Subject: High-vacuum pump for our electron-beam inspection tools

We build electron-beam inspection tools and need a turbomolecular vacuum pump, supplied with a magnetic shield and a vibration damper at its inlet. The pump hangs inlet-up under the column chamber. Vibration and stray magnetic fields both blur our image. We expect to take 400 a year. This is a premium product: image quality comes before price.

We need at least 400 L/s of nitrogen at the pump's own inlet, and want to know what remains at the chamber. Ultimate pressure must be below 1e-8 mbar, with our backing pump holding 0.1 mbar. No oil or grease may be present. We bake at up to 80 °C; the room is at 5 to 40 °C.

The chamber port is ISO-K 160, and our four claws per joint are 22 mm wide and 90° apart. The backing line is KF25. The tool supplies 48 V, at most 250 W, from a separate controller, and cooling water at 2 L/min and up to 6 bar through G1/8 fittings. Our torque restraint bolts to the pump's underside with four M8 screws on a 130 mm circle.

Everything must fit a cylinder 270 mm in diameter and 370 mm high, and weigh less than 23 kg, so that two people can lift it.

The tool may be jolted sideways at 0.5 g while the pump runs. A power cut must not wreck the pump. Operators vent it by hand, without tools, and slowly. Screws dropped in the chamber should not reach moving parts. Openings need dust protection in storage.

We assume the usual resources of a vacuum-equipment maker: machining, welding, clean assembly and balancing in house, with outside suppliers for castings, forgings, sheet metal, mouldings, coatings, magnets, motors and standard hardware.

**Design reasoning**

**How much rotor the gas needs**

Nitrogen strikes an opening at about 11.8 L/s per cm². A rotor with a 146 mm tip and 88 mm blade roots offers 107 cm², or about 1260 L/s, so 400 L/s asks it to keep a third of what arrives. A 100 mm rotor of the same proportions offers 50 cm² and would have to keep two thirds, which I don't expect from inclined blades. I take 146 mm. At 50,000 rpm its tips run at π × 0.146 × 833 = 382 m/s, comparable with the molecules' mean 475 m/s.

I use nine rotor rows over nine stator rows. Two pairs at 40° take in gas, three at 30° follow, and four at 20° compress. I estimate 460 L/s and a compression near 1e9. From 0.1 mbar that compression leaves 1e-10 mbar, so outgassing and the seals will set the ultimate pressure.

A one-piece rotor would avoid nine fits, but between its lowest rows the cutter would have to work through 5 mm slots, and one bad blade would scrap it all. I choose separate 7075 discs, milled on five axes and shrunk on the shaft with at least 0.1 mm interference. The direct pull at an inlet blade's root is ρω²(0.073² − 0.044²)/2 = 131 MPa. The bores carry more, about 280 MPa by estimate, to be proved by overspeed.

The stators go between finished rotor rows, so they are halves, in 6061. Spacers hold their heights, and a wave spring presses the stack down with 190 N. The housing can then close metal to metal on the base whatever the stack's tolerance. Blade gaps are 1 mm.

**Floating it without grease**

A greased bearing at the outlet end is cheap, but the brief forbids grease and balls pass vibration. The rotor therefore floats. Active magnets at both ends would need a second set of coils and sensors, up in the inlet. My 19-pin socket is already full with one set. Instead, two concentric stacks of repelling SmCo rings centre the upper end without power. A three-armed spider carries the fixed stack.

These rings give an estimated 80 N/mm sideways but are unstable along the axis, at 160 N/mm. Below the motor, eight radial poles and four sensors hold the spindle, and two pot magnets act on a 70 mm thrust disc. A shim under the magnet carrier sets the rings to carry the 2 kg rotor when it is 40 K warmer than its casing. A change of 40 K from there moves the upper rings by about 0.125 mm (100 mm of aluminium and 77 mm of steel), or 20 N. Each pot magnet is sized for 31 N steady.

At 0.5 g the side load is 10 N. If the upper rings took it all, they would yield 10/80 = 0.125 mm. Dry hybrid ball bearings stand 0.15 mm off the rotor at each end and catch it when power fails. The next smallest radial gap is 0.35 mm, at the radial magnets, so the rotor lands on bearings first.

**Casing, heat and the seizing rotor**

The housing is turned 304L: it outgasses little, and the inlet flange and spider weld to it. The base and lower cover are 6061, because heat from motor and coils must reach the water. An 8 mm passage through the cover takes the tool's 2 L/min; 100 W warms that water by only 0.7 K. The base may stand 30 K above it, to be measured.

I estimate 1100 N m from a seizing rotor. On the 130 mm circle that is 1100/(4 × 0.065) = 4.2 kN at each M8, so the cover is 24 mm thick there and its threads are 16 mm deep.

Casing joints use 3 mm FKM cords in 2.3 mm recesses, a squeeze of 23%. The KF25 stub screws into the base. A hand-turned acetal plug admits vent air through a 1 mm cross hole.

**Quieting the beam**

A rigid joint would pass everything to the column, so a bellows sits between. Its mean diameter is 109 mm, and the atmosphere closes it with 0.1013 × π/4 × 109² = 945 N. It travels 3 mm until two silicone rings carry, and about 3.5 mm more as they compress. Its folds are edge-welded, since these are softer than formed ones. The 19 kg hanging below takes 185 N off that, and 760 N over 3.5 mm gives a resonance near 17 Hz, far below the rotor's 833 Hz. When vented, linked steel straps stop the hanging pump from stretching the bellows by more than 1 mm. On pump-down the damper's gap shuts with 760 N, enough to crush a finger. A 5 mm aluminium ring between the silicone ones would leave it 20 mm wide with the straps taut. The ring is therefore 21 mm thick, which leaves 4 mm at most.

The 97 mm bore costs pumping speed. A 150 mm bore with the same folds would more than double the force, to 2.1 kN, and push the 19 mm rubber cords out to about 212 mm, past the 180 mm flange. I keep 97 mm.

For stray fields I put a 1 mm mu-metal can, 220 mm across, round the pump. An open sleeve would leave the side facing the column bare, so the can has a perforated lid across the inlet, clamped between two 7 mm O-rings. Glass-filled nylon rings round each O-ring stop its squeeze at 20%. Four notches in each are 25 mm wide, and the can's windows 50 mm, for the claws. The model shows the lower rings turned 41° and the upper ones 26° away from the windows; the fitter must turn the notches into line before the claws go on.

**Making 400 a year**

Round parts are turned, then drilled or milled; fits are cut in one chucking where possible. The spider is investment cast with 1 mm of stock, and its bore is finished after welding. The radial magnets' core is bonded from laser-cut sheet. Shield parts are laser cut, rolled and welded, with annealing last. Only the caps and nylon rings justify injection tools. Motor, magnets, sensors, touchdown bearings, sockets and seals are bought.

I shrink the rotor together and balance it in two planes. Motor, radial magnets and sensor plate go into the base from below, then the rotor from above. The axial magnets and thrust disc follow from below, wiring is soldered to the sockets, and the cover closes. Stator halves and spacers are stacked from the bottom row up. Housing, magnet carrier, shield and damper finish the job.

**Checking against the request**

- Speed at the pump's inlet: 460 L/s by estimate, to be tested. At the chamber I expect about 250 L/s before the lid's loss: the damper passes roughly 550 L/s, in series with 460. This is the main price of the quiet inlet. The lid's holes, 89 cm² in all, pass about 820 L/s where the open inlet passes 2060. As 1/250 + 1/820 − 1/2060 = 1/211, about 210 L/s remain.
- Ultimate pressure, running at 5 to 40 °C and the 80 °C bake: to be tested.
- No oil or grease: met, as the rotor floats and its catch bearings are dry.
- Size: met. The foreline cap and coaxial socket need a circle of about 244 mm, where 270 mm is allowed; height is 330 mm with the cap on, where 370 mm is.
- Mass: 20.9 kg by estimate, under 23 kg; to be weighed.
- Power: met by estimate. At run-up the motor takes 48 V × 4.2 A = 202 W, and magnets and sensors bring it to about 220 W, under 250 W; to be measured.
- ISO-K 160, KF25, water fittings, restraint holes and claw width (22 mm in 25 mm notches): met. The shield's wall stands in front of the water ports, so they need elbows that turn the hoses down inside it. The joint at the shield is 36.2 mm thick over both flanges, so the claws' reach is to be checked with the buyer; if they are too short, this joint needs longer ones. The restraint must let the pump rise about 7.5 mm at pump-down; otherwise it will bypass the damper.
- Cooling at 2 L/min and 6 bar: to be tested.
- Vibration and stray field at the column: to be tested. The shield is open at its claw windows and connections.
- Jolt at 0.5 g: 0.125 mm against 0.15 mm by estimate. That is a thin margin, to be tested, and it holds only for a load that builds up slowly. A sudden one can double the swing to 0.25 mm and throw the rotor against its catch bearings. The jolt's course over time has to be asked of the buyer and the swing worked out; if it passes 0.15 mm, the upper rings must be made stiffer, and the pot magnets stronger, as the rings' pull along the axis grows with their stiffness.
- Power cut: the catch gaps are right, 0.15 mm both ways against 0.35 mm at the radial magnets and 0.5 mm at the thrust disc; the number of landings is to be tested.
- Venting by hand: met, as fingers reach the plug's grip through a 35 mm notch in the shield; its rate is to be tested.
- Dropped screws: met for cap screws from M2 up, whose heads are 3.8 mm across or more; the lid's holes are 3.5 mm. Holes of 9.5 mm would save about 20 L/s, but pass an M5 cap screw with its 8.5 mm head. Missed for smaller screws, for grub screws up to M3, which have no head, and for cap screws up to M3 that are longer than 31 mm: their shanks can hang through a hole and touch the rotor. The smallest screw used in the chamber has to be named, and the longest up to M3. If either is one of these, the lid needs finer holes than the model has, and the speed left has to be worked out again.
- Dust in storage: met. The inlet and foreline have caps. Each pump also leaves with bought plastic plugs in both water ports and caps on both electrical sockets, which the model doesn't show.
- Cost: not costed.

Three more weak spots remain. Two of the restraint's threads have only 2 mm of metal between them and the recesses for the water fittings, so their strength under 4.2 kN is to be tested. The damper has no spigot, so the fitter must line it up while the claws go on, and nothing backs the O-ring under it from inside. Both call for a second centring ring, on top of the lid, which isn't in the model yet. Replacing the lower touchdown bearing means unsoldering the axial magnets. Containment of a burst rotor also still needs proof. A rotor must be burst at full speed, behind a guard, in a pump held by its restraint screws. If fragments get out or a thread tears, the housing needs a thicker wall or the recesses less width, which costs weight or spanner room.

The model that follows has neither the thicker wall nor the narrower recesses. I hold back its release for the burst test, and until the smallest screw in the chamber and the longest up to M3 are named, the claws' reach and the jolt are settled, and the second centring ring is drawn.

design.py (build123d, millimetres) builds the pieces and their assembly, and ends with product, the parts list, where each made piece names the folder of its shop programs. Part 1 of 3:

FILE: design.py
"""Turbomolecular pump of the 500 L/s class, on magnetic bearings, with a nickel-iron shield and an inlet damper."""
from collections import namedtuple
from math import asin, cos, degrees, hypot, pi, radians, sin, tan

from build123d import *


PLAY, WIDE_PLAY = 0.06, 0.12  # off the diameter of small and large spigots
PRESS, RACE_FIT, SNUG = 0.025, 0.018, 0.012  # on the diameter of pressed seats, of ball bearings, and of the thrust disc, which comes off
STUB_FIT, MOTOR_FIT = 0.045, 0.09  # on the diameter of spindle and motor, which warm aluminium must still grip
SHRINK = 0.1  # the least on the diameter of discs and ring magnets, so that they stay tight at 120 C and full speed
EDGE = 0.5

# Flanges ISO-K 160 (ISO 1609) and KF25 (ISO 2861)
ISO_D, ISO_T, ISO_RECESS_D, ISO_RECESS = 180, 12, 153, 4.5
CLAW_D, CLAW_W, CLAW_DEEP, RIM_GROOVE_R = 170, 5, 2, 1.5
KF_D, KF_RIM, KF_TAPER, KF_RECESS_D, KF_RECESS, KF_TUBE_D = 40, 3, 15, 26.2, 2.5, 28

# Casing
BASE_D, BASE_Z, BASE_H = 202, 45, 45
CUP_D, COVER_T = 158, 9
CUP_BORE, CUP_FLOOR, SUMP_D, SUMP_FLOOR = 146, 24, 102, 3
DISH_D, DISH_FLOOR = 30, 2  # room for the bend of the axial sensor's lead
ANCHOR_CIRCLE, ANCHOR_L = 130, 16  # four M8 for the tool's restraint; a seizing rotor gives 1100 N m, 4.2 kN on each
WATER_X, WATER_Y, WATER_Z, WATER_BORE, WATER_SEAT_W = -62, 34, 12, 8, 20  # at 2 L/min, 100 W leave the base 30 K over the water
FOOT_H, BODY_D, BODY_H, NECK_D, NECK_STEP, HOUSING_H = 30, 166, 108, 161, 3, 136
INLET_D, THROAT_D, WELD_SOCKET = 149, 148, 4
BOLT_CIRCLE, BOLTS = 184, 6
STACK_D, SPIGOT_H, BASE_RECESS = 158, 6, 5
CASE_CORD, CASE_GLAND_D, CASE_GLAND = 3, 166.5, 2.3
PORT_CORD, PORT_GLAND_W, PORT_GLAND = 2, 2.75, 1.5
CHANNEL_D, CHANNEL_W, CHANNEL_FLOOR = 122, 24, 37  # exhaust channel
HOUSING_Z = BASE_Z + BASE_H
INLET_Z = HOUSING_Z + HOUSING_H + ISO_T - WELD_SOCKET

# Ports
FRONT, REAR, COAX_ANGLE, EARTH_ANGLE = 270, 90, 108, 74
PORT_H, VENT_H = 21, 19
FORE_SEAT_R, FORE_SEAT_D, FORE_BORE, FORE_L = 97.5, 40, 22, 21.5
FORE_THREAD, FORE_PITCH, FORE_THREAD_L, FORE_HOLE_L, FORE_RUN_OUT, FORE_BORE_L = 28, 1.5, 14, 17, 4, 47
COLLAR_D, COLLAR_AF, COLLAR_T = 38, 36, 8  # its flats stand clear of the base for a spanner
FLAT_R, FLAT_W, FLAT_H = 99.5, 36, 30
SOCKET_W, SOCKET_HOLES, SOCKET_T, COAX_PLATE_T, SOCKET_CORNER = 29, 23, 2, 5, 3
SOCKET_SEAL_D, SOCKET_BORE, SOCKET_BACK = 19, 17, 6
PIN_ROWS, PIN_PITCH = ("MAB", "LNPC", "KUVRD", "JTSE", "HGF"), 3.3  # insert 14-19 (MIL-STD-1669), seen from outside
TAIL_D, TAIL_L = 1.5, 4  # solder cups behind both sockets
SOCKETS = ((REAR, 36), (COAX_ANGLE, 62))  # direction, and the radius where the bore behind it ends
BNC_THREAD, BNC_PITCH, BNC_NUT_AF, BNC_NUT_T = 9.53, 0.794, 12.7, 2.4  # 3/8-32 UNEF
WIRE_HOLE_R, WIRE_HOLE_D, GROMMET_D, GROMMET_L = 66, 14, 18, 9  # from each bore down into the cover
SPOT_R, EARTH_SPOT_D, VENT_SPOT_D, SMALL_TAP_L = 100, 9, 21, 9
VENT_THREAD, VENT_PITCH, VENT_THREAD_L, VENT_HOLE_L = 9.73, 0.907, 8, 10  # G1/8 (ISO 228)
VENT_AF, VENT_HEX_T, VENT_BORE = 17, 5, 4.2
PLUG_D, PLUG_H, GRIP_T, GRIP_H, EYE_Z = 9, 11, 3, 8, 5
PLUG_THREAD, PLUG_PITCH, PLUG_THREAD_L, PLUG_RUN_OUT, PLUG_CORD, PLUG_GLAND_D, PLUG_GLAND = 5, 0.8, 12, 2, 1, 7.7, 0.8
VENT_GROOVE_D, VENT_GROOVE_W, BLEED_D, BLEED_Z = 160, 8, 1.5, 1.5

# Blade stack: a stage is a rotor row over a stator row. At 382 m/s the bare pump gives about 460 L/s of nitrogen and 1e9 compression.
RPM = 50000  # anticlockwise, seen from the inlet
Stage = namedtuple("Stage", "angle height blade root_d blades vanes nose bore hub_d")
INLET = Stage(40, 9, 0.7, 88, 32, 26, 2.1, 46, 62)  # blades without twist
MIDDLE = Stage(30, 5, 0.8, 100, 35, 30, 1.8, 30, 42)
EXHAUST = Stage(20, 3, 0.8, 116, 33, 32, 1.5, 30, 42)
STAGES = [INLET] * 2 + [MIDDLE] * 3 + [EXHAUST] * 4
ROTOR_Z, TIP_D, GAP = 205, 146, 1
STATOR_D, SPLIT, SPACER_STEP, TOP_RING_H = 154, 0.3, 2, 4
GALLERY_Z, RETURN_D, RETURN_Z, RETURNS = 1, 2.5, 2.5, 16
WAVE_OD, WAVE_ID, WAVE_T, WAVE_H, WAVE_PRELOAD, WAVES = 153.5, 148.5, 0.8, 3, 0.2, 8

# The built rotor is balanced to G2.5 by M3 set screws in the shaft's head and the spindle's collar, and trimmed in the pump at head and thrust disc
HEAD_D, HEAD_T, BALANCE_CIRCLE, BALANCE_HOLES = 70, 4, 64, 16
COLLAR_HOLES, COLLAR_HOLE_L, TRIM_HOLES = 12, 6, 6

# Upper bearing: rings of alternate polarity, 80 N/mm sideways and 160 N/mm unstable along the axis
SPIDER_Z, SPIDER_H, SPIDER_HUB_D, ARM_W, ARM_H, ARMS = 211, 9.5, 54, 7, 9, 3
SPIDER_BORE, CAST_STOCK = 32, 1
# The shim is chosen in steps of 0.05, so that the ring magnets just carry the rotor's 20 N when it is 40 K warmer than the casing.
SHIM_T = 0.5  # from 0 to 80 K the axial magnets then hold 20 N at most
CARRIER_D, CARRIER_T, CARRIER_CIRCLE, CARRIER_SINK_D, CARRIER_SINK = 50, 6, 40, 8, 4
OUTER_MAGNET, INNER_MAGNET, MAGNET_T, MAGNETS = (38, 30), (28, 21), 4, 4  # outside and bore
SHOULDER_D, STEM_END, STEM_BORE, STEM_BORE_L, RACE_Z = 27, 22, 12, 11, 2.5
NUT_D, NUT_AF, NUT_T, NUT_THREAD, NUT_PITCH, RELIEF_D, RELIEF_W = 29, 27, 6, 20, 1, 18.6, 2
CLIP_D, CLIP_W, CLIP_T, CLIP_GROOVE_W = 16.6, 1.75, 1, 1.1
WELL_D, WELL_DEEP, PIN_D, PIN_L, PIN_H, PIN_COLLAR_D, PIN_COLLAR_T = 31, 25, 8, 12, 11.5, 11, 1.5
TOP_BEARING, LOW_BEARING = (8, 16, 5), (15, 24, 5)  # bore, outside, width
CATCH_GAP, CATCH_FLOAT, AIR_GAP, THRUST_GAP, SENSOR_GAP = 0.15, 0.15, 0.35, 0.5, 0.5  # round the floating rotor
BREATHER_D, HOLE_SPARE, STEP_ROOM = 2.5, 3, 2  # the shaft's bore and the room under its step are vented through the pin

# Motor and lower bearings
MOTOR_D, MOTOR_BORE, MOTOR_STACK, MOTOR_END, MOTOR_Z, MOTOR_SHOULDER_D = 60, 34, 14, 5, 76, 57
ARMATURE_D, ARMATURE_BORE, ARMATURE_L = 32, 22, 16
CORE_D, CORE_YOKE_D, CORE_H, CORE_Z, POLE_W, POLES, LEAD_ROOM_D = 96, 80, 12, 54, 10, 8, 90
COIL_R, COIL_L, COIL_BUILD = 21, 17.5, 3.5  # a pair of poles pulls 19 N steady and 75 N for a moment; 1 g sideways asks 10 N
COIL_STEP = 2  # the upper layers end short of the pole's tip, and leave the winding needle a way between the coils
JOURNAL_BORE, JOURNAL_L, TRACK_D = 20, 14, 18
PLATE_D, PLATE_T, PLATE_LIP_BORE, PLATE_LIP_H, PLATE_CIRCLE, PLATE_BORE, PLATE_LEDGE = 118, 14, 88, 3.5, 108, 28, 1.5
PROBES = [90 * i + 180 / POLES for i in range(4)]  # each under a pair of poles, and no lead comes out under the main socket's wires
PROBE_H, PROBE_WAY_D, PROBE_WAY_L = 10, 6, 36
PROBE_D, PROBE_PITCH, PROBE_L, AXIAL_PROBE_L = 5, 0.5, 20, 7
YOKE_D, YOKE_BORE, YOKE_T, YOKE_CIRCLE = 90, 22, 11, 81
LEAD_HOLE_D, LEAD_HOLE_H = 4, 3.5  # at the groove's floor, so that the leads go ahead of the coil and are not pinched beside it
POT_D, POT_W, POT_DEEP = 50, 13, 8  # 31 N steady; from the far stop 78 N for a moment, where the rotor lifts off with 45 N
THRUST_D, THRUST_T, THRUST_BORE, THRUST_ROOM_D = 70, 5, 12, 72
STUB_D, SPINDLE_STUB_L, SPINDLE_COLLAR_D = 18, 22, 29
TARGET_D, TARGET_AF, TARGET_T, TARGET_THREAD, TARGET_PITCH, TARGET_L, TARGET_RUN_OUT = 18, 16, 4, 6, 1, 11, 2
BUSH_L, BUSH_FLANGE_D, BUSH_FLANGE_T = 5.5, 26, 1.5

# Wiring, with its tie points and solder posts under the bearing plate
MOTOR_AMPS, COIL_AMPS, SENSOR_AMPS = 4.2, 0.65, 0.02
PAIR_D, QUAD_D, COAX_D = 1.8, 2.6, 0.8  # the sensors' screened cables
APART = 3  # of each bundle from the middle of the rear grommet
LACING_BORE, LACING_T, TABS, TAB_W = 92, 1.5, 8, 8
INNER_LANE, OUTER_LANE, BRIDGE_W, TIE_SLOT_W, TIE_SLOT_L = 63, 68, 3, 2, 4.5  # each tab has two bridges for ties 2.5 wide
SENSOR_BLOCK, MAGNET_BLOCK = BLOCKS = (157.5, 337.5)
BLOCK_R, BLOCK_T, BLOCK_W, BLOCK_L, BLOCK_CORNER, TONGUE_W, TONGUE_L = 51, 4, 8, 22, 3, 7, 21
BLOCK_SCREWS, KEY_W, KEY_L, KEY_H, KEY_PLAY = 14, 3, 6, 1.2, 0.6
POSTS, POST_R, POST_PITCH, POST_D, POST_FIT, POST_L, POST_H = (5, 4), 62.5, 3.5, 1.5, 0.08, 3, 5

# Inlet seals and shield
SEAL_BORE, SEAL_CORD = 158, 7
RING_D, RING_BORE, RING_T = 205, 172, 2.8
WIDE_NOTCH_W, WIDE_NOTCH_R, SLIM_NOTCH_W, SLIM_NOTCH_R, NOTCH_CORNER = 25, 92.5, 10, 94, 3
RING_HOLE_R, RING_HOLE_D, RING_HOLE_ANGLES = 95, 2.5, (55, 125, 235, 305)
RING_DOT_R, RING_DOT_D, RING_DOT_ANGLE = 92.5, 1.8, 14
PEG_D, PEG_L = 1.5, 0.9  # under each dot; they enter the dots of the ring below, or the lid's windows
LOWER_RING_TURN, UPPER_RING_TURN = 41, -26
SHIELD_D, SHIELD_H, SHEET = 220, 230, 1
WINDOW_W, WINDOW_H, WINDOWS, FORE_NOTCH_H = 50, 50, 4, 82
VENT_NOTCH_W, VENT_NOTCH_H = 35, 124
SOCKET_NOTCH_W = 102  # leaves both sockets and the earth terminal free
MESH_R, MESH_D, MESH_PITCH = 72, 3.5, 4.5  # the holes stop the head of an M2 cap screw
BACKING_D, BACKING_H, LIP_D, LIP_H = 156, 5, 152.7, 9.5  # centring ring under the lid
LID_Z = INLET_Z + 2 * RING_T
SLEEVE_H = SHIELD_H - SHEET

# Damper and caps
DAMPER_BORE, DAMPER_NECK_D, DAMPER_FLANGE_H, WELD_LIP = 97, 114, 18, 1
BELLOWS_D, BELLOWS_BORE, BELLOWS_L, FOLDS = 121, 97, 46, 12  # edge-welded in two plies, since formed folds are stiffer
CUSHION_D, CUSHION_CORD, CUSHION_GIVE, SEAM_W, SEAM_ANGLE = 141, 19, 3.5, 1, 309
MID_D, MID_BORE, MID_T, MID_WEB, MID_GROOVE_R = 154, 126, 21, 17, 10  # so thick that no finger fits into the damper's gap
STRAP_W, STRAP_T, STRAP_SLOPE, STRAP_CROWN, STRAP_FOOT, STRAP_BEND_R, STRETCH = 6, 2, 30, 8, 8, 2, 1
CAP_WALL, CAP_DRAFT, CAP_BEAD, INLET_CAP_H, FORE_CAP_H = 1.5, 1, 0.5, 11, 8
DAMPER_Z = LID_Z + SHEET + 2 * RING_T
DAMPER_H = 2 * DAMPER_FLANGE_H + BELLOWS_L
TOP_Z = DAMPER_Z + DAMPER_H
MID_Z = DAMPER_Z + ISO_T + CUSHION_CORD + MID_WEB / 2
SINK = DAMPER_H - 2 * ISO_T - 2 * CUSHION_CORD - MID_WEB  # under vacuum, until the rubber carries

# Heights that follow from the sizes
PITCH = {stage: 2 * (stage.height + GAP) for stage in STAGES}
*ROW_Z, SHAFT_END_Z = [ROTOR_Z - sum(PITCH[stage] for stage in STAGES[:i]) for i in range(len(STAGES) + 1)]
CARRIER_Z = SPIDER_Z + SPIDER_H + SHIM_T
ARMATURE_Z = MOTOR_Z + (MOTOR_STACK - ARMATURE_L) / 2
JOURNAL_Z = CORE_Z + (CORE_H - JOURNAL_L) / 2
PLATE_Z = BASE_Z + BASE_RECESS - PLATE_T
YOKE_SPACING = THRUST_T + 2 * THRUST_GAP
YOKE_Z = PLATE_Z - 2 * YOKE_T - YOKE_SPACING
THRUST_Z = YOKE_Z + YOKE_T + THRUST_GAP
THRUST_HUB_H = PLATE_Z - CATCH_FLOAT - THRUST_Z
SPINDLE_Z = THRUST_Z + EDGE
AXIAL_PROBE_Z = THRUST_Z - TARGET_T - SENSOR_GAP
COLLAR_HOLE_Z = (ARMATURE_Z + ARMATURE_L + SHAFT_END_Z) / 2
SHAFT_STEP = STEP_ROOM - STAGES.count(INLET) * PITCH[INLET]
MAGNET_STACK = MAGNETS * MAGNET_T
SPINDLE_STEPS = [z - SPINDLE_Z for z in (
    PLATE_Z - CATCH_FLOAT, PLATE_Z + LOW_BEARING[2] + CATCH_FLOAT, JOURNAL_Z - EDGE, JOURNAL_Z + JOURNAL_L, ARMATURE_Z + ARMATURE_L, SHAFT_END_Z)]
SPINDLE_SEATS = (THRUST_BORE + SNUG, LOW_BEARING[0] - 2 * CATCH_GAP, TRACK_D, JOURNAL_BORE + PRESS, ARMATURE_BORE + PRESS, STUB_D + STUB_FIT)
PINS = {letter: ((i - (len(row) - 1) / 2) * PIN_PITCH, (2 - j) * PIN_PITCH * sin(pi / 3))
        for j, row in enumerate(PIN_ROWS) for i, letter in enumerate(row)}
COAX_PINS = {"centre": (0, 0), "shell": (0, -PIN_PITCH)}
OVER_TAB, UNDER_TAB, GROMMET_Z, RIM_DAB_Z = PLATE_Z + LACING_T + 1.5, PLATE_Z - 1.5, BASE_Z + BASE_RECESS, YOKE_Z + YOKE_T - 2
LOOM_R, LOOM_Z = (CORE_YOKE_D + LEAD_ROOM_D) / 4, CORE_Z + CORE_H + 1.5  # the radial coils' leads lie on the core's yoke

CLEAR = {3: 3.4, 4: 4.5, 5: 5.3, 6: 6.6, 8: 9}  # clearance holes for screws
UP = (Align.CENTER, Align.CENTER, Align.MIN)
DOWN = (Align.CENTER, Align.CENTER, Align.MAX)
OUTWARD = (Align.MIN, Align.CENTER)
FLIP = Rot(180, 0, 0)


def section(*corners):
    """Half section of a round piece from corners (diameter, height); a third number is a chamfer."""
    with BuildSketch(Plane.XZ) as sketch:
        Polygon(*[(d / 2, z) for d, z, *_ in corners], align=None)
        for d, z, size in (corner for corner in corners if len(corner) == 3):
            chamfer(sketch.vertices().sort_by_distance((d / 2, z, 0))[0], size)
    return sketch.sketch


def band(outside, bore, low, high):
    """Half section of a plain ring."""
    return section((bore, low), (outside, low), (outside, high), (bore, high))


def radial(angle, r, z):
    """A place on the side of the pump, its z axis pointing outward."""
    return Rot(0, 0, angle) * Plane.YZ.offset(r).location * Pos(0, z)


def square(circle):
    """Four screws on a circle, between the axes."""
    return PolarLocations(circle / 2, 4, 45)


def block_screws():
    """Two screws for each terminal block."""
    return [place * hole for place in PolarLocations(BLOCK_R, len(BLOCKS), SENSOR_BLOCK) for hole in GridLocations(0, BLOCK_SCREWS, 1, 2)]


def flats(across, outside):
    """What two flats take off a round piece."""
    with BuildSketch() as sketch:
        with PolarLocations(across / 2, 2, 90):
            Rectangle(outside, outside, align=OUTWARD)
    return sketch.sketch


def make_ring(outside, bore, height):
    with BuildPart() as ring:
        revolve(band(outside, bore, 0, height))
    return ring.part


# ---------------------------------------------------------------- casing

def make_base():
    seat, top = SHAFT_END_Z + GAP - BASE_Z, BASE_H + SPIGOT_H
    motor, core = MOTOR_Z - BASE_Z, CORE_Z + CORE_H - BASE_Z
    with BuildPart() as base:
        revolve(section(
            (CASE_GLAND_D, 0), (BASE_D, 0, EDGE), (BASE_D, BASE_H, EDGE), (STACK_D - PLAY, BASE_H), (STACK_D - PLAY, top, EDGE),
            (STATOR_D - WIDE_PLAY, top), (STATOR_D - WIDE_PLAY, seat, EDGE), (THROAT_D, seat), (THROAT_D, top), (MOTOR_SHOULDER_D, top),
            (MOTOR_SHOULDER_D, motor + MOTOR_STACK), (MOTOR_D - MOTOR_FIT, motor + MOTOR_STACK), (MOTOR_D - MOTOR_FIT, motor, EDGE),
            (LEAD_ROOM_D, motor), (LEAD_ROOM_D, core), (CORE_D, core), (CORE_D, BASE_RECESS, EDGE),
            (STACK_D, BASE_RECESS), (STACK_D, CASE_GLAND, EDGE), (CASE_GLAND_D, CASE_GLAND)))
        revolve(band(CHANNEL_D + CHANNEL_W, CHANNEL_D - CHANNEL_W, CHANNEL_FLOOR, top), mode=Mode.SUBTRACT)
        with Locations((0, -CHANNEL_D / 2, PORT_H)):  # drop from the channel to the foreline
            Cylinder(FORE_BORE / 2 - 1, BASE_H, align=UP, mode=Mode.SUBTRACT)
        with Locations(radial(FRONT, FORE_SEAT_R, PORT_H)):
            Cylinder(FORE_SEAT_D / 2, BASE_H, align=UP, mode=Mode.SUBTRACT)
            Hole(FORE_THREAD / 2 + PORT_GLAND_W, PORT_GLAND)
            Hole(FORE_THREAD / 2 + EDGE / 2, FORE_RUN_OUT)
            Hole(FORE_THREAD / 2, FORE_HOLE_L)
            Hole(FORE_BORE / 2, FORE_BORE_L)
        for angle, end in SOCKETS:
            flat = radial(angle, FLAT_R, PORT_H)
            with Locations(flat):
                Box(FLAT_W, FLAT_H, BASE_H, align=UP, mode=Mode.SUBTRACT)
                Hole(SOCKET_BORE / 2, FLAT_R - end)
                with GridLocations(SOCKET_HOLES, SOCKET_HOLES, 2, 2):
                    Hole(3 / 2, SMALL_TAP_L)
            with BuildSketch(flat):
                Circle(SOCKET_SEAL_D / 2 + PORT_GLAND_W)
                Circle(SOCKET_SEAL_D / 2, mode=Mode.SUBTRACT)
            extrude(amount=-PORT_GLAND, mode=Mode.SUBTRACT)
            with PolarLocations(WIRE_HOLE_R, 1, angle):
                Hole(WIRE_HOLE_D / 2, PORT_H)
                Hole(GROMMET_D / 2, BASE_RECESS + GROMMET_L)
        with Locations(radial(EARTH_ANGLE, SPOT_R, PORT_H)):  # earth terminal M4
            Cylinder(EARTH_SPOT_D / 2, BASE_H, align=UP, mode=Mode.SUBTRACT)
            Hole(4 / 2, SMALL_TAP_L)
        with PolarLocations(BOLT_CIRCLE / 2, BOLTS):
            Hole(8 / 2)
        with square(PLATE_CIRCLE):
            Hole(4 / 2, BASE_RECESS + SMALL_TAP_L)
    return base.part


def water_ports():
    """Both ends of the cooling passage, G1/8 (ISO 228)."""
    return [Pos(WATER_X, 0) * radial(angle, WATER_Y, WATER_Z) for angle in (FRONT, REAR)]


def make_lower_cover():
    rim, lip = BASE_Z - COVER_T, BASE_Z + BASE_RECESS - EDGE
    with BuildPart() as cover:
        revolve(section((0, 0), (CUP_D, 0, 2 * EDGE), (CUP_D, rim), (BASE_D, rim, EDGE), (BASE_D, BASE_Z, EDGE), (STACK_D - WIDE_PLAY, BASE_Z),
                        (STACK_D - WIDE_PLAY, lip, EDGE), (CUP_BORE, lip, EDGE), (CUP_BORE, CUP_FLOOR), (SUMP_D, CUP_FLOOR, EDGE),
                        (SUMP_D, SUMP_FLOOR), (DISH_D, SUMP_FLOOR), (DISH_D, DISH_FLOOR), (0, DISH_FLOOR)))
        with PolarLocations(BOLT_CIRCLE / 2, BOLTS):
            Hole(CLEAR[8] / 2)
        with square(ANCHOR_CIRCLE):
            Hole(8 / 2, ANCHOR_L)
        with BuildSketch(Plane.XZ.offset(WATER_Y), Plane.XZ.offset(-2 * WATER_Y)):  # seats for the hose fittings
            with Locations((WATER_X - WATER_SEAT_W / 2, WATER_Z)):
                SlotCenterToCenter(WATER_SEAT_W, WATER_SEAT_W)
        extrude(amount=WATER_Y, mode=Mode.SUBTRACT)
        with Locations(*water_ports()):
            Hole(VENT_THREAD / 2, VENT_HOLE_L)
            Hole(WATER_BORE / 2, WATER_Y + EDGE)
    return cover.part


def make_housing():
    ledge = SPIDER_Z - HOUSING_Z
    stack = ROTOR_Z - INLET.height - GAP + TOP_RING_H - HOUSING_Z
    shoulder, step = stack + WAVE_H, stack - SPACER_STEP / 2
    with BuildPart() as housing:
        revolve(section(
            (CASE_GLAND_D, 0), (BASE_D, 0, EDGE), (BASE_D, FOOT_H, EDGE), (BODY_D, FOOT_H), (BODY_D, BODY_H),
            (NECK_D - WIDE_PLAY, BODY_H + NECK_STEP), (NECK_D - WIDE_PLAY, HOUSING_H, EDGE), (INLET_D, HOUSING_H), (INLET_D, ledge),
            (THROAT_D, ledge), (THROAT_D, shoulder), (STATOR_D, shoulder), (STATOR_D, step, EDGE), (STACK_D, step),
            (STACK_D, CASE_GLAND, EDGE), (CASE_GLAND_D, CASE_GLAND)))
        revolve(band(VENT_GROOVE_D, STATOR_D, VENT_H - VENT_GROOVE_W / 2, VENT_H + VENT_GROOVE_W / 2), mode=Mode.SUBTRACT)
        with PolarLocations(BOLT_CIRCLE / 2, BOLTS):
            Hole(CLEAR[8] / 2)
        with Locations(radial(REAR, SPOT_R, VENT_H)):
            Cylinder(VENT_SPOT_D / 2, FOOT_H, align=UP, mode=Mode.SUBTRACT)
            Hole(VENT_THREAD / 2 + PORT_GLAND_W, PORT_GLAND)
            Hole(VENT_THREAD / 2, VENT_HOLE_L)
            Hole(VENT_BORE / 2, FOOT_H)
    return housing.part


def iso_flange(bore, *back):
    """An ISO-K 160 flange lying on its sealing face; back: the corners inside the claw groove."""
    with BuildPart() as flange:
        revolve(section((bore, ISO_RECESS), (ISO_RECESS_D, ISO_RECESS), (ISO_RECESS_D, 0, EDGE), (ISO_D, 0, 2 * EDGE), (ISO_D, ISO_T, EDGE), *back))
        revolve(band(CLAW_D + CLAW_W, CLAW_D - CLAW_W, ISO_T - CLAW_DEEP, ISO_T), mode=Mode.SUBTRACT)
        with Locations((0, 0, ISO_T / 2)):  # takes the retaining ring of a bolted collar
            Torus(ISO_D / 2, RIM_GROOVE_R, mode=Mode.SUBTRACT)
    return flange.part


def make_inlet_flange():
    return iso_flange(INLET_D, (NECK_D, ISO_T), (NECK_D, ISO_T - WELD_SOCKET), (INLET_D, ISO_T - WELD_SOCKET))


def make_foreline_stub():
    rim = FORE_L - KF_RIM
    root = rim - (KF_D - KF_TUBE_D) / 2 * tan(radians(KF_TAPER))
    with BuildPart() as stub:
        revolve(section((FORE_BORE, -FORE_THREAD_L), (FORE_THREAD, -FORE_THREAD_L, 2 * EDGE), (FORE_THREAD, 0), (COLLAR_D, 0),
                        (COLLAR_D, COLLAR_T), (KF_TUBE_D, COLLAR_T), (KF_TUBE_D, root), (KF_D, rim), (KF_D, FORE_L),
                        (KF_RECESS_D, FORE_L), (KF_RECESS_D, FORE_L - KF_RECESS), (FORE_BORE, FORE_L - KF_RECESS)))
        extrude(flats(COLLAR_AF, COLLAR_D), COLLAR_T, mode=Mode.SUBTRACT)
    return stub.part


def make_vent_adapter():
    with BuildPart() as adapter:
        with BuildSketch():
            RegularPolygon(VENT_AF / 2, 6, major_radius=False)
        extrude(amount=VENT_HEX_T)
        Cone(VENT_AF / 2 + VENT_HEX_T * tan(pi / 3), (VENT_AF - EDGE) / 2, VENT_HEX_T, align=UP, mode=Mode.INTERSECT)
        revolve(section((0, 0), (0, -VENT_THREAD_L), (VENT_THREAD, -VENT_THREAD_L, 0.7), (VENT_THREAD, 0)))
        Hole(PLUG_THREAD / 2)
        with Locations((0, 0, VENT_HEX_T)):
            Hole(PLUG_GLAND_D / 2, PLUG_GLAND)
            Hole(CLEAR[PLUG_THREAD] / 2, PLUG_RUN_OUT)
    return adapter.part


def plug_blank():
    with BuildPart() as blank:
        revolve(section((0, -PLUG_THREAD_L), (PLUG_THREAD, -PLUG_THREAD_L, EDGE), (PLUG_THREAD, 0),
                        (PLUG_D, 0), (PLUG_D, PLUG_H, 2 * EDGE), (0, PLUG_H)))
    return blank.part


def make_vent_plug():
    with BuildPart() as plug:
        add(plug_blank())
        extrude(Pos(0, 0, PLUG_H) * flats(GRIP_T, PLUG_D), -GRIP_H, mode=Mode.SUBTRACT)
        with Locations(radial(FRONT, 0, EYE_Z)):  # for the tether
            Hole(1 / 2)
        with Locations((0, 0, -EDGE)):  # air enters here once the plug is backed off
            Cylinder(BLEED_D / 2, PLUG_THREAD_L, align=DOWN, mode=Mode.SUBTRACT)
        with Locations(radial(0, 0, -BLEED_Z)):
            Hole(1 / 2)
    return plug.part


def socket_flange(thickness):
    with BuildPart() as flange:
        with BuildSketch():
            RectangleRounded(SOCKET_W, SOCKET_W, SOCKET_CORNER)
            with GridLocations(SOCKET_HOLES, SOCKET_HOLES, 2, 2):
                Circle(CLEAR[3] / 2, mode=Mode.SUBTRACT)
        extrude(amount=thickness)
    return flange.part


def make_coax_plate():
    with BuildPart() as plate:
        add(socket_flange(COAX_PLATE_T))
        Hole(BNC_THREAD / 2)
    return plate.part


# ---------------------------------------------------------------- rotor and stator

def passage(stage, stator):
    """The gap between two blades: the plane square to their slope, and its corners in that plane."""
    count, hand, end = (stage.vanes, -1, TIP_D / 2) if stator else (stage.blades, 1, STACK_D / 2)
    slope = radians(stage.angle)
    plane = Plane((0, 0, -stage.height / 2), x_dir=(1, 0, 0), z_dir=(0, hand * cos(slope), sin(slope)))
    side = [(r, r * tan(pi / count) * sin(slope) - stage.blade / 2) for r in (stage.root_d / 2, end)]
    return plane, [(r, -w) for r, w in side] + side[::-1]


def passage_cutter(stage, stator):
    plane, corners = passage(stage, stator)
    with BuildPart() as cutter:
        with BuildSketch(plane) as outline:
            Polygon(*corners, align=None)
            fillet(outline.vertices(), stage.nose)
        extrude(amount=PITCH[INLET], both=True)
    return cutter.part


def disc_blank(stage):
    with BuildPart() as blank:
        revolve(section((stage.bore, 0, EDGE), (stage.bore, -PITCH[stage], EDGE), (stage.hub_d, -PITCH[stage]),
                        (stage.hub_d, -stage.height), (TIP_D, -stage.height), (TIP_D, 0)))
    return blank.part


def stator_blank(stage):
    with BuildPart() as blank:
        revolve(band(STATOR_D - WIDE_PLAY, stage.hub_d + 2 * GAP, -stage.height, 0))
    return blank.part


def make_rotor_disc(stage):
    cutter = passage_cutter(stage, stator=False)
    with BuildPart() as disc:
        add(disc_blank(stage))
        with PolarLocations(0, stage.blades):
            add(cutter, mode=Mode.SUBTRACT)
    return disc.part


def make_stator_half(stage):
    cutter, step = passage_cutter(stage, stator=True), 360 / stage.vanes
    with BuildPart() as half:
        add(stator_blank(stage))
        split(bisect_by=Plane.ZX.offset(SPLIT / 2))
        with PolarLocations(0, stage.vanes // 2 - 1, step, 180 - step):
            add(cutter, mode=Mode.SUBTRACT)
    return half.part


def make_spacer(stage, height=None, returns=RETURNS):
    """Stands on a stator's rim; its skirt holds both halves together and centres on the ring below.

    Gas that creeps up behind the stack gathers in the gallery over each skirt and returns to the blades; vent air takes the same way."""
    top, skirt = height or stage.height + 2 * GAP, -(stage.height + SPACER_STEP - EDGE)
    outside, spigot = STACK_D - WIDE_PLAY, STATOR_D - WIDE_PLAY
    with BuildPart() as spacer:
        revolve(section((THROAT_D, 0), (STATOR_D, 0), (STATOR_D, skirt, 0.3), (outside, skirt), (outside, GALLERY_Z, 0.3),
                        (spigot, GALLERY_Z), (spigot, top, 0.3), (THROAT_D, top)))
        if returns:
            with Locations(*[radial(360 * i / returns, STACK_D / 2, RETURN_Z) for i in range(returns)]):
                Hole(RETURN_D / 2, STACK_D - THROAT_D)
    return spacer.part


def make_top_ring():
    """Spreads the wave spring's load over the first stator."""
    return make_spacer(INLET, TOP_RING_H, returns=0)


def make_rotor_shaft():
    end = SHAFT_END_Z - ROTOR_Z
    stub, rings_d = end + SPINDLE_STUB_L + HOLE_SPARE, OUTER_MAGNET[0] - SHRINK
    with BuildPart() as shaft:
        revolve(section(
            (PIN_D, stub), (STUB_D, stub), (STUB_D, end, EDGE), (MIDDLE.bore + SHRINK, end, EDGE), (MIDDLE.bore + SHRINK, SHAFT_STEP),
            (INLET.bore + SHRINK, SHAFT_STEP, EDGE), (INLET.bore + SHRINK, 0), (HEAD_D, 0), (HEAD_D, HEAD_T, 0.3),
            (rings_d, HEAD_T, EDGE), (rings_d, -MAGNET_STACK), (WELL_D, -MAGNET_STACK), (WELL_D, -WELL_DEEP), (PIN_D, -WELL_DEEP)))
        with PolarLocations(BALANCE_CIRCLE / 2, BALANCE_HOLES):
            Hole(3 / 2)
        with Locations(radial(REAR, 0, SHAFT_STEP - STEP_ROOM / 2)):
            Hole(BLEED_D / 2)
    return shaft.part


def collar_holes():
    return [radial(360 * i / COLLAR_HOLES, SPINDLE_COLLAR_D / 2, COLLAR_HOLE_Z - SPINDLE_Z) for i in range(COLLAR_HOLES)]


def make_spindle(stock=0):
    """Carries motor, radial journal, the sensors' track and thrust disc; stock: on the diameter of the ground seats."""
    disc, catch, track, journal, motor, collar = SPINDLE_STEPS
    disc_d, catch_d, track_d, journal_d, motor_d, stub_d = (d + stock for d in SPINDLE_SEATS)
    top = collar + SPINDLE_STUB_L
    with BuildPart() as spindle:
        revolve(section(
            (0, 0), (disc_d, 0, EDGE), (disc_d, disc), (catch_d, disc), (catch_d, catch), (track_d, catch, 0.3), (track_d, track),
            (journal_d, track, EDGE), (journal_d, journal), (motor_d, journal, 0.3), (motor_d, motor),
            (SPINDLE_COLLAR_D, motor), (SPINDLE_COLLAR_D, collar), (stub_d, collar), (stub_d, top, EDGE), (0, top)))
        Hole(TARGET_THREAD / 2, TARGET_L + TARGET_RUN_OUT)
        Hole(CLEAR[TARGET_THREAD] / 2, TARGET_RUN_OUT)
        with Locations(*collar_holes()):
            Hole(3 / 2, COLLAR_HOLE_L)
    return spindle.part


def make_touchdown_pin(stock=0):
    seat, journal = PIN_D + PRESS + stock, TOP_BEARING[0] - 2 * CATCH_GAP + stock
    with BuildPart() as pin:
        revolve(section((BREATHER_D, -PIN_L), (seat, -PIN_L, EDGE), (seat, 0), (PIN_COLLAR_D, 0), (PIN_COLLAR_D, PIN_COLLAR_T),
                        (journal, PIN_COLLAR_T), (journal, PIN_H, EDGE), (BREATHER_D, PIN_H)))
    return pin.part


def make_thrust_disc(stock=0):
    """Goes on warm and has no play; its holes take trim screws, the fitter's holder and a puller."""
    bore = THRUST_BORE - stock
    with BuildPart() as disc:
        revolve(section((bore, 0), (THRUST_D, 0, 0.3), (THRUST_D, THRUST_T, 0.3), (TRACK_D, THRUST_T),
                        (TRACK_D, THRUST_HUB_H, 0.3), (bore, THRUST_HUB_H, 0.3 + stock / 2)))
        with PolarLocations(POT_D / 2, TRIM_HOLES):
            Hole(3 / 2)
    return disc.part


def make_target_screw():
    """Clamps the thrust disc; its plain, unmagnetic head is the axial sensor's target."""
    with BuildPart() as screw:
        revolve(section((0, -TARGET_L), (TARGET_THREAD, -TARGET_L, 0.7), (TARGET_THREAD, 0), (TARGET_D, 0), (TARGET_D, TARGET_T, 0.3), (0, TARGET_T)))
        extrude(flats(TARGET_AF, TARGET_D), TARGET_T, mode=Mode.SUBTRACT)
    return screw.part


def make_journal_stack(stock=0):
    return make_ring(ARMATURE_D + stock, JOURNAL_BORE - stock, JOURNAL_L)


# ---------------------------------------------------------------- bearings

def spider_casting():
    """Hub and arms with stock under them, on the pad, in the bore and at the arms' ends."""
    with BuildPart() as casting:
        with BuildSketch(Plane.XY.offset(-CAST_STOCK)) as star:
            Circle(SPIDER_HUB_D / 2)
            with PolarLocations(0, ARMS, FRONT):
                Rectangle(INLET_D / 2 + CAST_STOCK, ARM_W, align=OUTWARD)
            fillet(star.vertices().sort_by_distance((0, 0, 0))[:2 * ARMS], 3)
        extrude(amount=ARM_H + CAST_STOCK)
        fillet(casting.edges().group_by(Axis.Z)[-1].sort_by_distance((0, 0, 0))[:-ARMS], 1)
        Cylinder(CARRIER_D / 2, SPIDER_H + CAST_STOCK, align=UP)
        Hole(SPIDER_BORE / 2 - CAST_STOCK)
    return casting.part


def make_spider():
    with BuildPart() as spider:
        add(spider_casting())
        Cylinder((INLET_D - WIDE_PLAY) / 2, SPIDER_H, align=UP, mode=Mode.INTERSECT)
        Hole(SPIDER_BORE / 2)
        with square(CARRIER_CIRCLE):
            Hole(4 / 2)
    return spider.part


def make_magnet_carrier():
    seat = ROTOR_Z - CARRIER_Z
    end, stem_d, race_d = seat - STEM_END, INNER_MAGNET[1] - PLAY / 2, TOP_BEARING[1] - RACE_FIT
    clip, shoulder, relief = end + RACE_Z, end + RACE_Z + TOP_BEARING[2], seat - MAGNET_STACK + EDGE
    with BuildPart() as carrier:
        revolve(section(
            (0, end + STEM_BORE_L), (STEM_BORE, end + STEM_BORE_L), (STEM_BORE, shoulder), (race_d, shoulder), (race_d, end, 0.3),
            (NUT_THREAD, end, 0.7), (NUT_THREAD, relief - RELIEF_W), (RELIEF_D, relief - RELIEF_W), (RELIEF_D, relief), (stem_d, relief, 0.2),
            (stem_d, seat), (SHOULDER_D, seat), (SHOULDER_D, -SPIDER_H), (SPIDER_BORE - PLAY / 2, -SPIDER_H, EDGE),
            (SPIDER_BORE - PLAY / 2, 0), (CARRIER_D, 0), (CARRIER_D, CARRIER_T, 0.3), (0, CARRIER_T)))
        revolve(band(CLIP_D, STEM_BORE, clip - CLIP_GROOVE_W, clip), mode=Mode.SUBTRACT)
        with Locations((0, 0, CARRIER_T)), square(CARRIER_CIRCLE):
            CounterBoreHole(CLEAR[4] / 2, CARRIER_SINK_D / 2, CARRIER_SINK)
    return carrier.part


def make_magnet_nut():
    """Clamps the inner magnets. It is wider than they are, and leads them into the outer ones without touching."""
    with BuildPart() as nut:
        revolve(section((NUT_THREAD, 0), (NUT_D, 0, 2 * EDGE), (NUT_D, NUT_T, EDGE), (NUT_THREAD, NUT_T)))
        extrude(flats(NUT_AF, NUT_D), NUT_T, mode=Mode.SUBTRACT)
    return nut.part


def make_shim():
    with BuildPart() as shim:
        revolve(band(CARRIER_D, SPIDER_BORE + EDGE, 0, SHIM_T))
        with square(CARRIER_CIRCLE):
            Hole(CLEAR[4] / 2)
    return shim.part


def make_radial_core(stock=0):
    with BuildPart() as core:
        with BuildSketch():
            Circle((CORE_D - PLAY + stock) / 2)
            Circle(CORE_YOKE_D / 2, mode=Mode.SUBTRACT)
            with PolarLocations(0, POLES):
                Rectangle(CORE_YOKE_D / 2 + 1, POLE_W, align=OUTWARD)
            Circle((ARMATURE_D - stock) / 2 + AIR_GAP, mode=Mode.SUBTRACT)
        extrude(amount=CORE_H)
    return core.part


def make_radial_coil():
    with BuildPart() as coil:
        with BuildSketch():
            RectangleRounded(POLE_W + 2 * COIL_BUILD, CORE_H + 2 * COIL_BUILD, COIL_BUILD)
            Rectangle(POLE_W, CORE_H, mode=Mode.SUBTRACT)
        extrude(amount=COIL_L)
        chamfer(coil.faces().sort_by(Axis.Z)[0].outer_wire().edges(), COIL_STEP)
    return coil.part


def make_bearing_plate():
    race_d, race_w, lip = LOW_BEARING[1] - RACE_FIT, LOW_BEARING[2], PLATE_T + PLATE_LIP_H
    with BuildPart() as plate:
        revolve(section((race_d, 0, 0.3), (LACING_BORE - 0.3, 0, EDGE), (LACING_BORE - 0.3, LACING_T), (PLATE_D, LACING_T, EDGE),
                        (PLATE_D, PLATE_T, EDGE), (CORE_D - PLAY / 2, PLATE_T), (CORE_D - PLAY / 2, lip, EDGE),
                        (PLATE_LIP_BORE, lip), (PLATE_LIP_BORE, PLATE_T), (PLATE_BORE, PLATE_T), (PLATE_BORE, race_w + PLATE_LEDGE),
                        (YOKE_BORE, race_w + PLATE_LEDGE), (YOKE_BORE, race_w), (race_d, race_w)))
        with square(PLATE_CIRCLE):
            Hole(CLEAR[4] / 2)
        with square(YOKE_CIRCLE):
            Hole(4 / 2)
        with Locations(*block_screws()):
            Hole(3 / 2)
        with Locations(*[radial(angle, PLATE_D / 2, PROBE_H) for angle in PROBES]):
            CounterBoreHole(PROBE_D / 2, PROBE_WAY_D / 2, PROBE_WAY_L, PLATE_D / 2)
    return plate.part


def make_axial_yoke():
    with BuildPart() as yoke:
        revolve(section((YOKE_BORE, 0, EDGE), (YOKE_D, 0, EDGE), (YOKE_D, YOKE_T, EDGE), (YOKE_BORE, YOKE_T)))
        revolve(band(POT_D + POT_W, POT_D - POT_W, YOKE_T - POT_DEEP, YOKE_T), mode=Mode.SUBTRACT)
        with square(YOKE_CIRCLE):
            Hole(CLEAR[4] / 2)
        with Locations(radial(REAR, POT_D / 2, LEAD_HOLE_H)):  # ends in the drill's point
            Cylinder(LEAD_HOLE_D / 2, POT_D, align=UP, mode=Mode.SUBTRACT)
            Cone(0, LEAD_HOLE_D / 2, 0.3 * LEAD_HOLE_D, align=DOWN, mode=Mode.SUBTRACT)
    return yoke.part


def make_axial_coil():
    return make_ring(POT_D + POT_W - EDGE, POT_D - POT_W + EDGE, POT_DEEP - EDGE)


def make_sensor_bush():
    with BuildPart() as bush:
        revolve(section((PROBE_D, -BUSH_FLANGE_T), (BUSH_FLANGE_D, -BUSH_FLANGE_T), (BUSH_FLANGE_D, 0), (YOKE_BORE + PRESS, 0),
                        (YOKE_BORE + PRESS, BUSH_L, EDGE), (PROBE_D, BUSH_L)))
    return bush.part


def make_yoke_spacer():
    with BuildPart() as spacer:
        revolve(band(YOKE_D, THRUST_ROOM_D, 0, YOKE_SPACING))
        with square(YOKE_CIRCLE):
            Hole(CLEAR[4] / 2)
    return spacer.part

# ---------------------------------------------------------------- what holds the wiring

def make_lacing_ring():
    """Lies under the bearing plate's screws; the wires are tied to its tabs, clear of the cover."""
    with BuildPart() as ring:
        with BuildSketch() as outline:
            Circle(PLATE_D / 2 - EDGE)
            with PolarLocations(0, TABS):
                Rectangle(OUTER_LANE + BRIDGE_W / 2, TAB_W, align=OUTWARD)
            fillet(outline.vertices(), LACING_T)
            Circle(LACING_BORE / 2, mode=Mode.SUBTRACT)
            for lane in (INNER_LANE, OUTER_LANE):
                with PolarLocations(lane - (BRIDGE_W + TIE_SLOT_W) / 2, TABS):
                    SlotOverall(TIE_SLOT_L, TIE_SLOT_W, rotation=90, mode=Mode.SUBTRACT)
            with PolarLocations(BLOCK_R, len(BLOCKS), SENSOR_BLOCK):
                Rectangle(KEY_W + KEY_PLAY, KEY_L + KEY_PLAY, mode=Mode.SUBTRACT)
        extrude(amount=LACING_T)
        with square(PLATE_CIRCLE):
            Hole(CLEAR[4] / 2)
        with Locations(*block_screws()):
            Hole(CLEAR[3] / 2)
    return ring.part


def post_holes():
    """Counted from the tongue's tip."""
    return [Pos(POST_R - BLOCK_R, 0, BLOCK_T) * place for place in GridLocations(POST_PITCH, 0, max(POSTS), 1)][::-1]


def make_terminal_block():
    """A foot for two screws, keyed into the lacing ring, and a tongue that carries the solder posts across the wires' way."""
    with BuildPart() as block:
        with BuildSketch() as outline:
            Rectangle(BLOCK_W, BLOCK_L)
            Rectangle(TONGUE_L, TONGUE_W, align=OUTWARD)
            fillet(outline.vertices().sort_by_distance((0, 0, 0))[:2], BLOCK_CORNER)
        extrude(amount=BLOCK_T)
        Box(KEY_W, KEY_L, KEY_H, align=DOWN)
        with Locations(*post_holes()):
            Hole(POST_D / 2)
        with GridLocations(0, BLOCK_SCREWS, 1, 2):
            Hole(CLEAR[3] / 2)
    return block.part


def make_grommet():
    """Lines a wire hole and covers the edge where it meets the socket's bore; the bearing plate's rim keeps it in."""
    outside, length = GROMMET_D - 0.2, GROMMET_L - 0.3
    with BuildPart() as grommet:
        revolve(section((WIRE_HOLE_D, 0, 0.8), (outside, 0, EDGE), (outside, length, EDGE), (WIRE_HOLE_D, length, 0.8)))
    return grommet.part


# ---------------------------------------------------------------- seals and shield

def make_support_ring():
    """Two of these lie round each inlet O-ring and stop its squeeze; the claws pass through the notches."""
    with BuildPart() as ring:
        with BuildSketch() as outline:
            Circle(RING_D / 2)
            with PolarLocations(WIDE_NOTCH_R, WINDOWS):
                RectangleRounded(WIDE_NOTCH_W, WIDE_NOTCH_W, NOTCH_CORNER, align=OUTWARD, mode=Mode.SUBTRACT)
            with PolarLocations(SLIM_NOTCH_R, WINDOWS, 180 / WINDOWS):
                SlotOverall(WIDE_NOTCH_W, SLIM_NOTCH_W, align=OUTWARD, mode=Mode.SUBTRACT)
            fillet(outline.vertices().sort_by_distance((0, 0, 0))[-4 * WINDOWS:], NOTCH_CORNER)
            Circle(RING_BORE / 2, mode=Mode.SUBTRACT)
            with Locations(*[Rot(0, 0, angle) * Pos(RING_HOLE_R, 0) for angle in RING_HOLE_ANGLES]):
                Circle(RING_HOLE_D / 2, mode=Mode.SUBTRACT)
        extrude(amount=RING_T)
        with PolarLocations(RING_DOT_R, WINDOWS, RING_DOT_ANGLE):
            Cylinder(PEG_D / 2, PEG_L, align=DOWN)
            with Locations((0, 0, RING_T)):
                Hole(RING_DOT_D / 2, SHEET)
    return ring.part


def sleeve_cutouts():
    """Each as (direction, half angle, bottom, top): claw windows, and notches for foreline, vent and sockets."""
    windows = [(360 * i / WINDOWS, WINDOW_W, SHIELD_H - WINDOW_H, SLEEVE_H) for i in range(WINDOWS)]
    notches = [(FRONT, WINDOW_W, 0, FORE_NOTCH_H), (REAR, VENT_NOTCH_W, 0, VENT_NOTCH_H), (REAR, SOCKET_NOTCH_W, 0, FORE_NOTCH_H)]
    return [(angle, degrees(asin(width / SHIELD_D)), low, high) for angle, width, low, high in windows + notches]


def make_shield_sleeve():
    with BuildPart() as sleeve:
        revolve(band(SHIELD_D, SHIELD_D - 2 * SHEET, 0, SLEEVE_H).rotate(Axis.Z, REAR))  # butt-welded at the rear
        for angle, half, low, high in sleeve_cutouts():
            revolve(band(SHIELD_D + SHEET, RING_D, low, high).rotate(Axis.Z, angle - half), revolution_arc=2 * half, mode=Mode.SUBTRACT)
    return sleeve.part


def make_centring_ring():
    """Half an ISO 1609 centring ring, under the lid: it backs the lower O-ring from inside, and its lip enters the pump's flange."""
    with BuildPart() as ring:
        revolve(section((INLET_D, 0), (BACKING_D, 0), (BACKING_D, -BACKING_H, 2 * EDGE), (LIP_D, -BACKING_H), (LIP_D, -LIP_H, EDGE), (INLET_D, -LIP_H)))
    return ring.part


def make_shield_lid():
    reach = int(MESH_R / MESH_PITCH / cos(pi / 6)) + 1
    span = range(-reach, reach + 1)
    mesh = [(i * MESH_PITCH * cos(pi / 6), (j + i % 2 / 2) * MESH_PITCH) for i in span for j in span]
    with BuildPart() as lid:
        with BuildSketch():
            Circle(SHIELD_D / 2)
            with PolarLocations(MESH_R, WINDOWS):
                Rectangle(WINDOW_W, WINDOW_W, align=OUTWARD, mode=Mode.SUBTRACT)
            Circle(RING_DOT_R - PEG_D / 2 - 0.3)
            with Locations(*[centre for centre in mesh if hypot(*centre) < MESH_R]):
                Circle(MESH_D / 2, mode=Mode.SUBTRACT)
        extrude(amount=SHEET)
    return lid.part


# ---------------------------------------------------------------- damper and caps

def make_damper_flange():
    lip = DAMPER_FLANGE_H - WELD_LIP
    return iso_flange(DAMPER_BORE, (DAMPER_NECK_D, ISO_T), (DAMPER_NECK_D, lip), (BELLOWS_D, lip),
                      (BELLOWS_D, DAMPER_FLANGE_H), (DAMPER_BORE, DAMPER_FLANGE_H))


def make_bellows():
    return make_ring(BELLOWS_D, BELLOWS_BORE, BELLOWS_L)


def strap_line():
    """Corners of a strap's middle line, from foot to foot."""
    foot = ((DAMPER_BORE ** 2 - STRAP_W ** 2) ** 0.5 - STRAP_T) / 2
    crown = (DAMPER_H + STRETCH + STRAP_T) / 2
    knee = crown - (foot - STRAP_CROWN / 2) * tan(radians(STRAP_SLOPE))
    side = [(foot, STRAP_FOOT), (foot, knee), (STRAP_CROWN / 2, crown)]
    return [(-x, z) for x, z in side] + side[::-1]


def make_strap():
    with BuildPart() as strap:
        with BuildSketch(Plane.XZ):
            with BuildLine():
                FilletPolyline(*strap_line(), radius=STRAP_BEND_R + STRAP_T / 2)
            trace(line_width=STRAP_T)
        extrude(amount=STRAP_W / 2, both=True)
    return strap.part


def make_rubber_ring():
    with BuildPart() as ring:
        Torus(CUSHION_D / 2, CUSHION_CORD / 2)
        with Locations((CUSHION_D / 2, 0)):  # opens to go round the welded bellows
            Box(2 * CUSHION_CORD, SEAM_W, 2 * CUSHION_CORD, mode=Mode.SUBTRACT)
    return ring.part


def make_middle_ring():
    with BuildPart() as ring:
        revolve(band(MID_D, MID_BORE, -MID_T / 2, MID_T / 2))
        with Locations(*[(0, 0, side * (MID_WEB / 2 + MID_GROOVE_R)) for side in (-1, 1)]):
            Torus(CUSHION_D / 2, MID_GROOVE_R, mode=Mode.SUBTRACT)
    return ring.part


def dust_cap(flange_d, height, bead):
    """A cap whose floor lies on z = 0, with a bead that snaps in at that height."""
    rim, inside = height - CAP_WALL, flange_d + 0.4
    outside, flare = inside + 2 * CAP_WALL, 2 * height * tan(radians(CAP_DRAFT))
    with BuildPart() as cap:
        revolve(section((0, -CAP_WALL), (outside, -CAP_WALL), (outside + flare, rim), (inside + flare, rim), (inside + flare / 2, bead + 1),
                        (flange_d - 2 * CAP_BEAD, bead), (inside + flare / 2, bead - 1), (inside, 0), (0, 0)))
        outer, inner, *_ = cap.edges().filter_by(GeomType.CIRCLE).sort_by(Axis.Z)
        fillet(inner, CAP_WALL / 2)
        fillet(outer, 1.5 * CAP_WALL)
    return cap.part


def make_inlet_cap():
    return dust_cap(ISO_D, INLET_CAP_H, ISO_T / 2 - 0.7)


def make_foreline_cap():
    return dust_cap(KF_D, FORE_CAP_H, KF_RIM + 0.7)


# ---------------------------------------------------------------- bought parts

def make_cap_screw(d, length):
    head_d, key = {3: (5.5, 2.5), 4: (7, 3), 8: (13, 6)}[d]
    with BuildPart() as screw:
        revolve(section((0, -length), (d, -length, d / 10), (d, 0), (head_d, 0), (head_d, d, d / 10), (0, d)))
        with BuildSketch(Plane.XY.offset(d)):
            RegularPolygon(key / 2, 6, major_radius=False)
        extrude(amount=-d / 2, mode=Mode.SUBTRACT)
    return screw.part


def make_slotted_screw():
    with BuildPart() as screw:
        revolve(section((0, -12), (3, -12, 0.3), (3, 0), (5.5, 0), (5.5, 2, 0.3), (0, 2)))
        with Locations((0, 0, 2)):
            Box(6, 0.8, 0.9, align=DOWN, mode=Mode.SUBTRACT)
    return screw.part


def make_balance_screw():
    with BuildPart() as screw:
        Cylinder(3 / 2, 3, align=DOWN)
        with BuildSketch():
            RegularPolygon(1.5 / 2, 6, major_radius=False)
        extrude(amount=-1.2, mode=Mode.SUBTRACT)
    return screw.part


def make_nut(d, across_flats, height):
    with BuildPart() as nut:
        with BuildSketch():
            RegularPolygon(across_flats / 2, 6, major_radius=False)
            Circle(d / 2, mode=Mode.SUBTRACT)
        extrude(amount=height)
    return nut.part


def make_o_ring(bore, cord):
    with BuildPart() as ring:
        Torus((bore + cord) / 2, cord / 2)
    return ring.part


def make_ball_bearing(bore, outside, width):
    with BuildPart() as bearing:
        revolve(section((bore, 0, 0.3), (outside, 0, 0.3), (outside, width, 0.3), (bore, width, 0.3)))
    return bearing.part


def make_snap_ring():
    with BuildPart() as ring:
        revolve(band(CLIP_D, CLIP_D - 2 * CLIP_W, 0, CLIP_T), revolution_arc=320)
    return ring.part


def make_wave_spring():
    """Bears on the housing's shoulder and clamps every stator's rim against the base."""
    turns, rise = [2 * pi * i / (8 * WAVES) for i in range(8 * WAVES)], (WAVE_H - WAVE_T) / 2
    rims = [Edge.make_spline([(d / 2 * cos(a), d / 2 * sin(a), rise + (rise + WAVE_PRELOAD) * cos(WAVES * a)) for a in turns], periodic=True)
            for d in (WAVE_ID, WAVE_OD)]
    with BuildPart() as spring:
        extrude(Face.make_surface_from_curves(*rims), amount=WAVE_T, dir=(0, 0, 1))
    return spring.part


def make_motor_stator():
    with BuildPart() as stator:
        revolve(band(MOTOR_D, MOTOR_BORE, 0, MOTOR_STACK))
        chamfer(stator.edges().filter_by(GeomType.CIRCLE), EDGE)
        revolve(band(MOTOR_D - 5, MOTOR_BORE + 4, -MOTOR_END, MOTOR_STACK + MOTOR_END))
    return stator.part


def make_sensor(length):
    """Threaded probe with its face at the origin; two notches at its back take the key that sets the gap."""
    with BuildPart() as sensor:
        Cylinder(PROBE_D / 2, length, align=UP)
        with Locations((0, 0, length)), PolarLocations(PROBE_D / 2, 2):
            Box(2, 1, 2, mode=Mode.SUBTRACT)
    return sensor.part
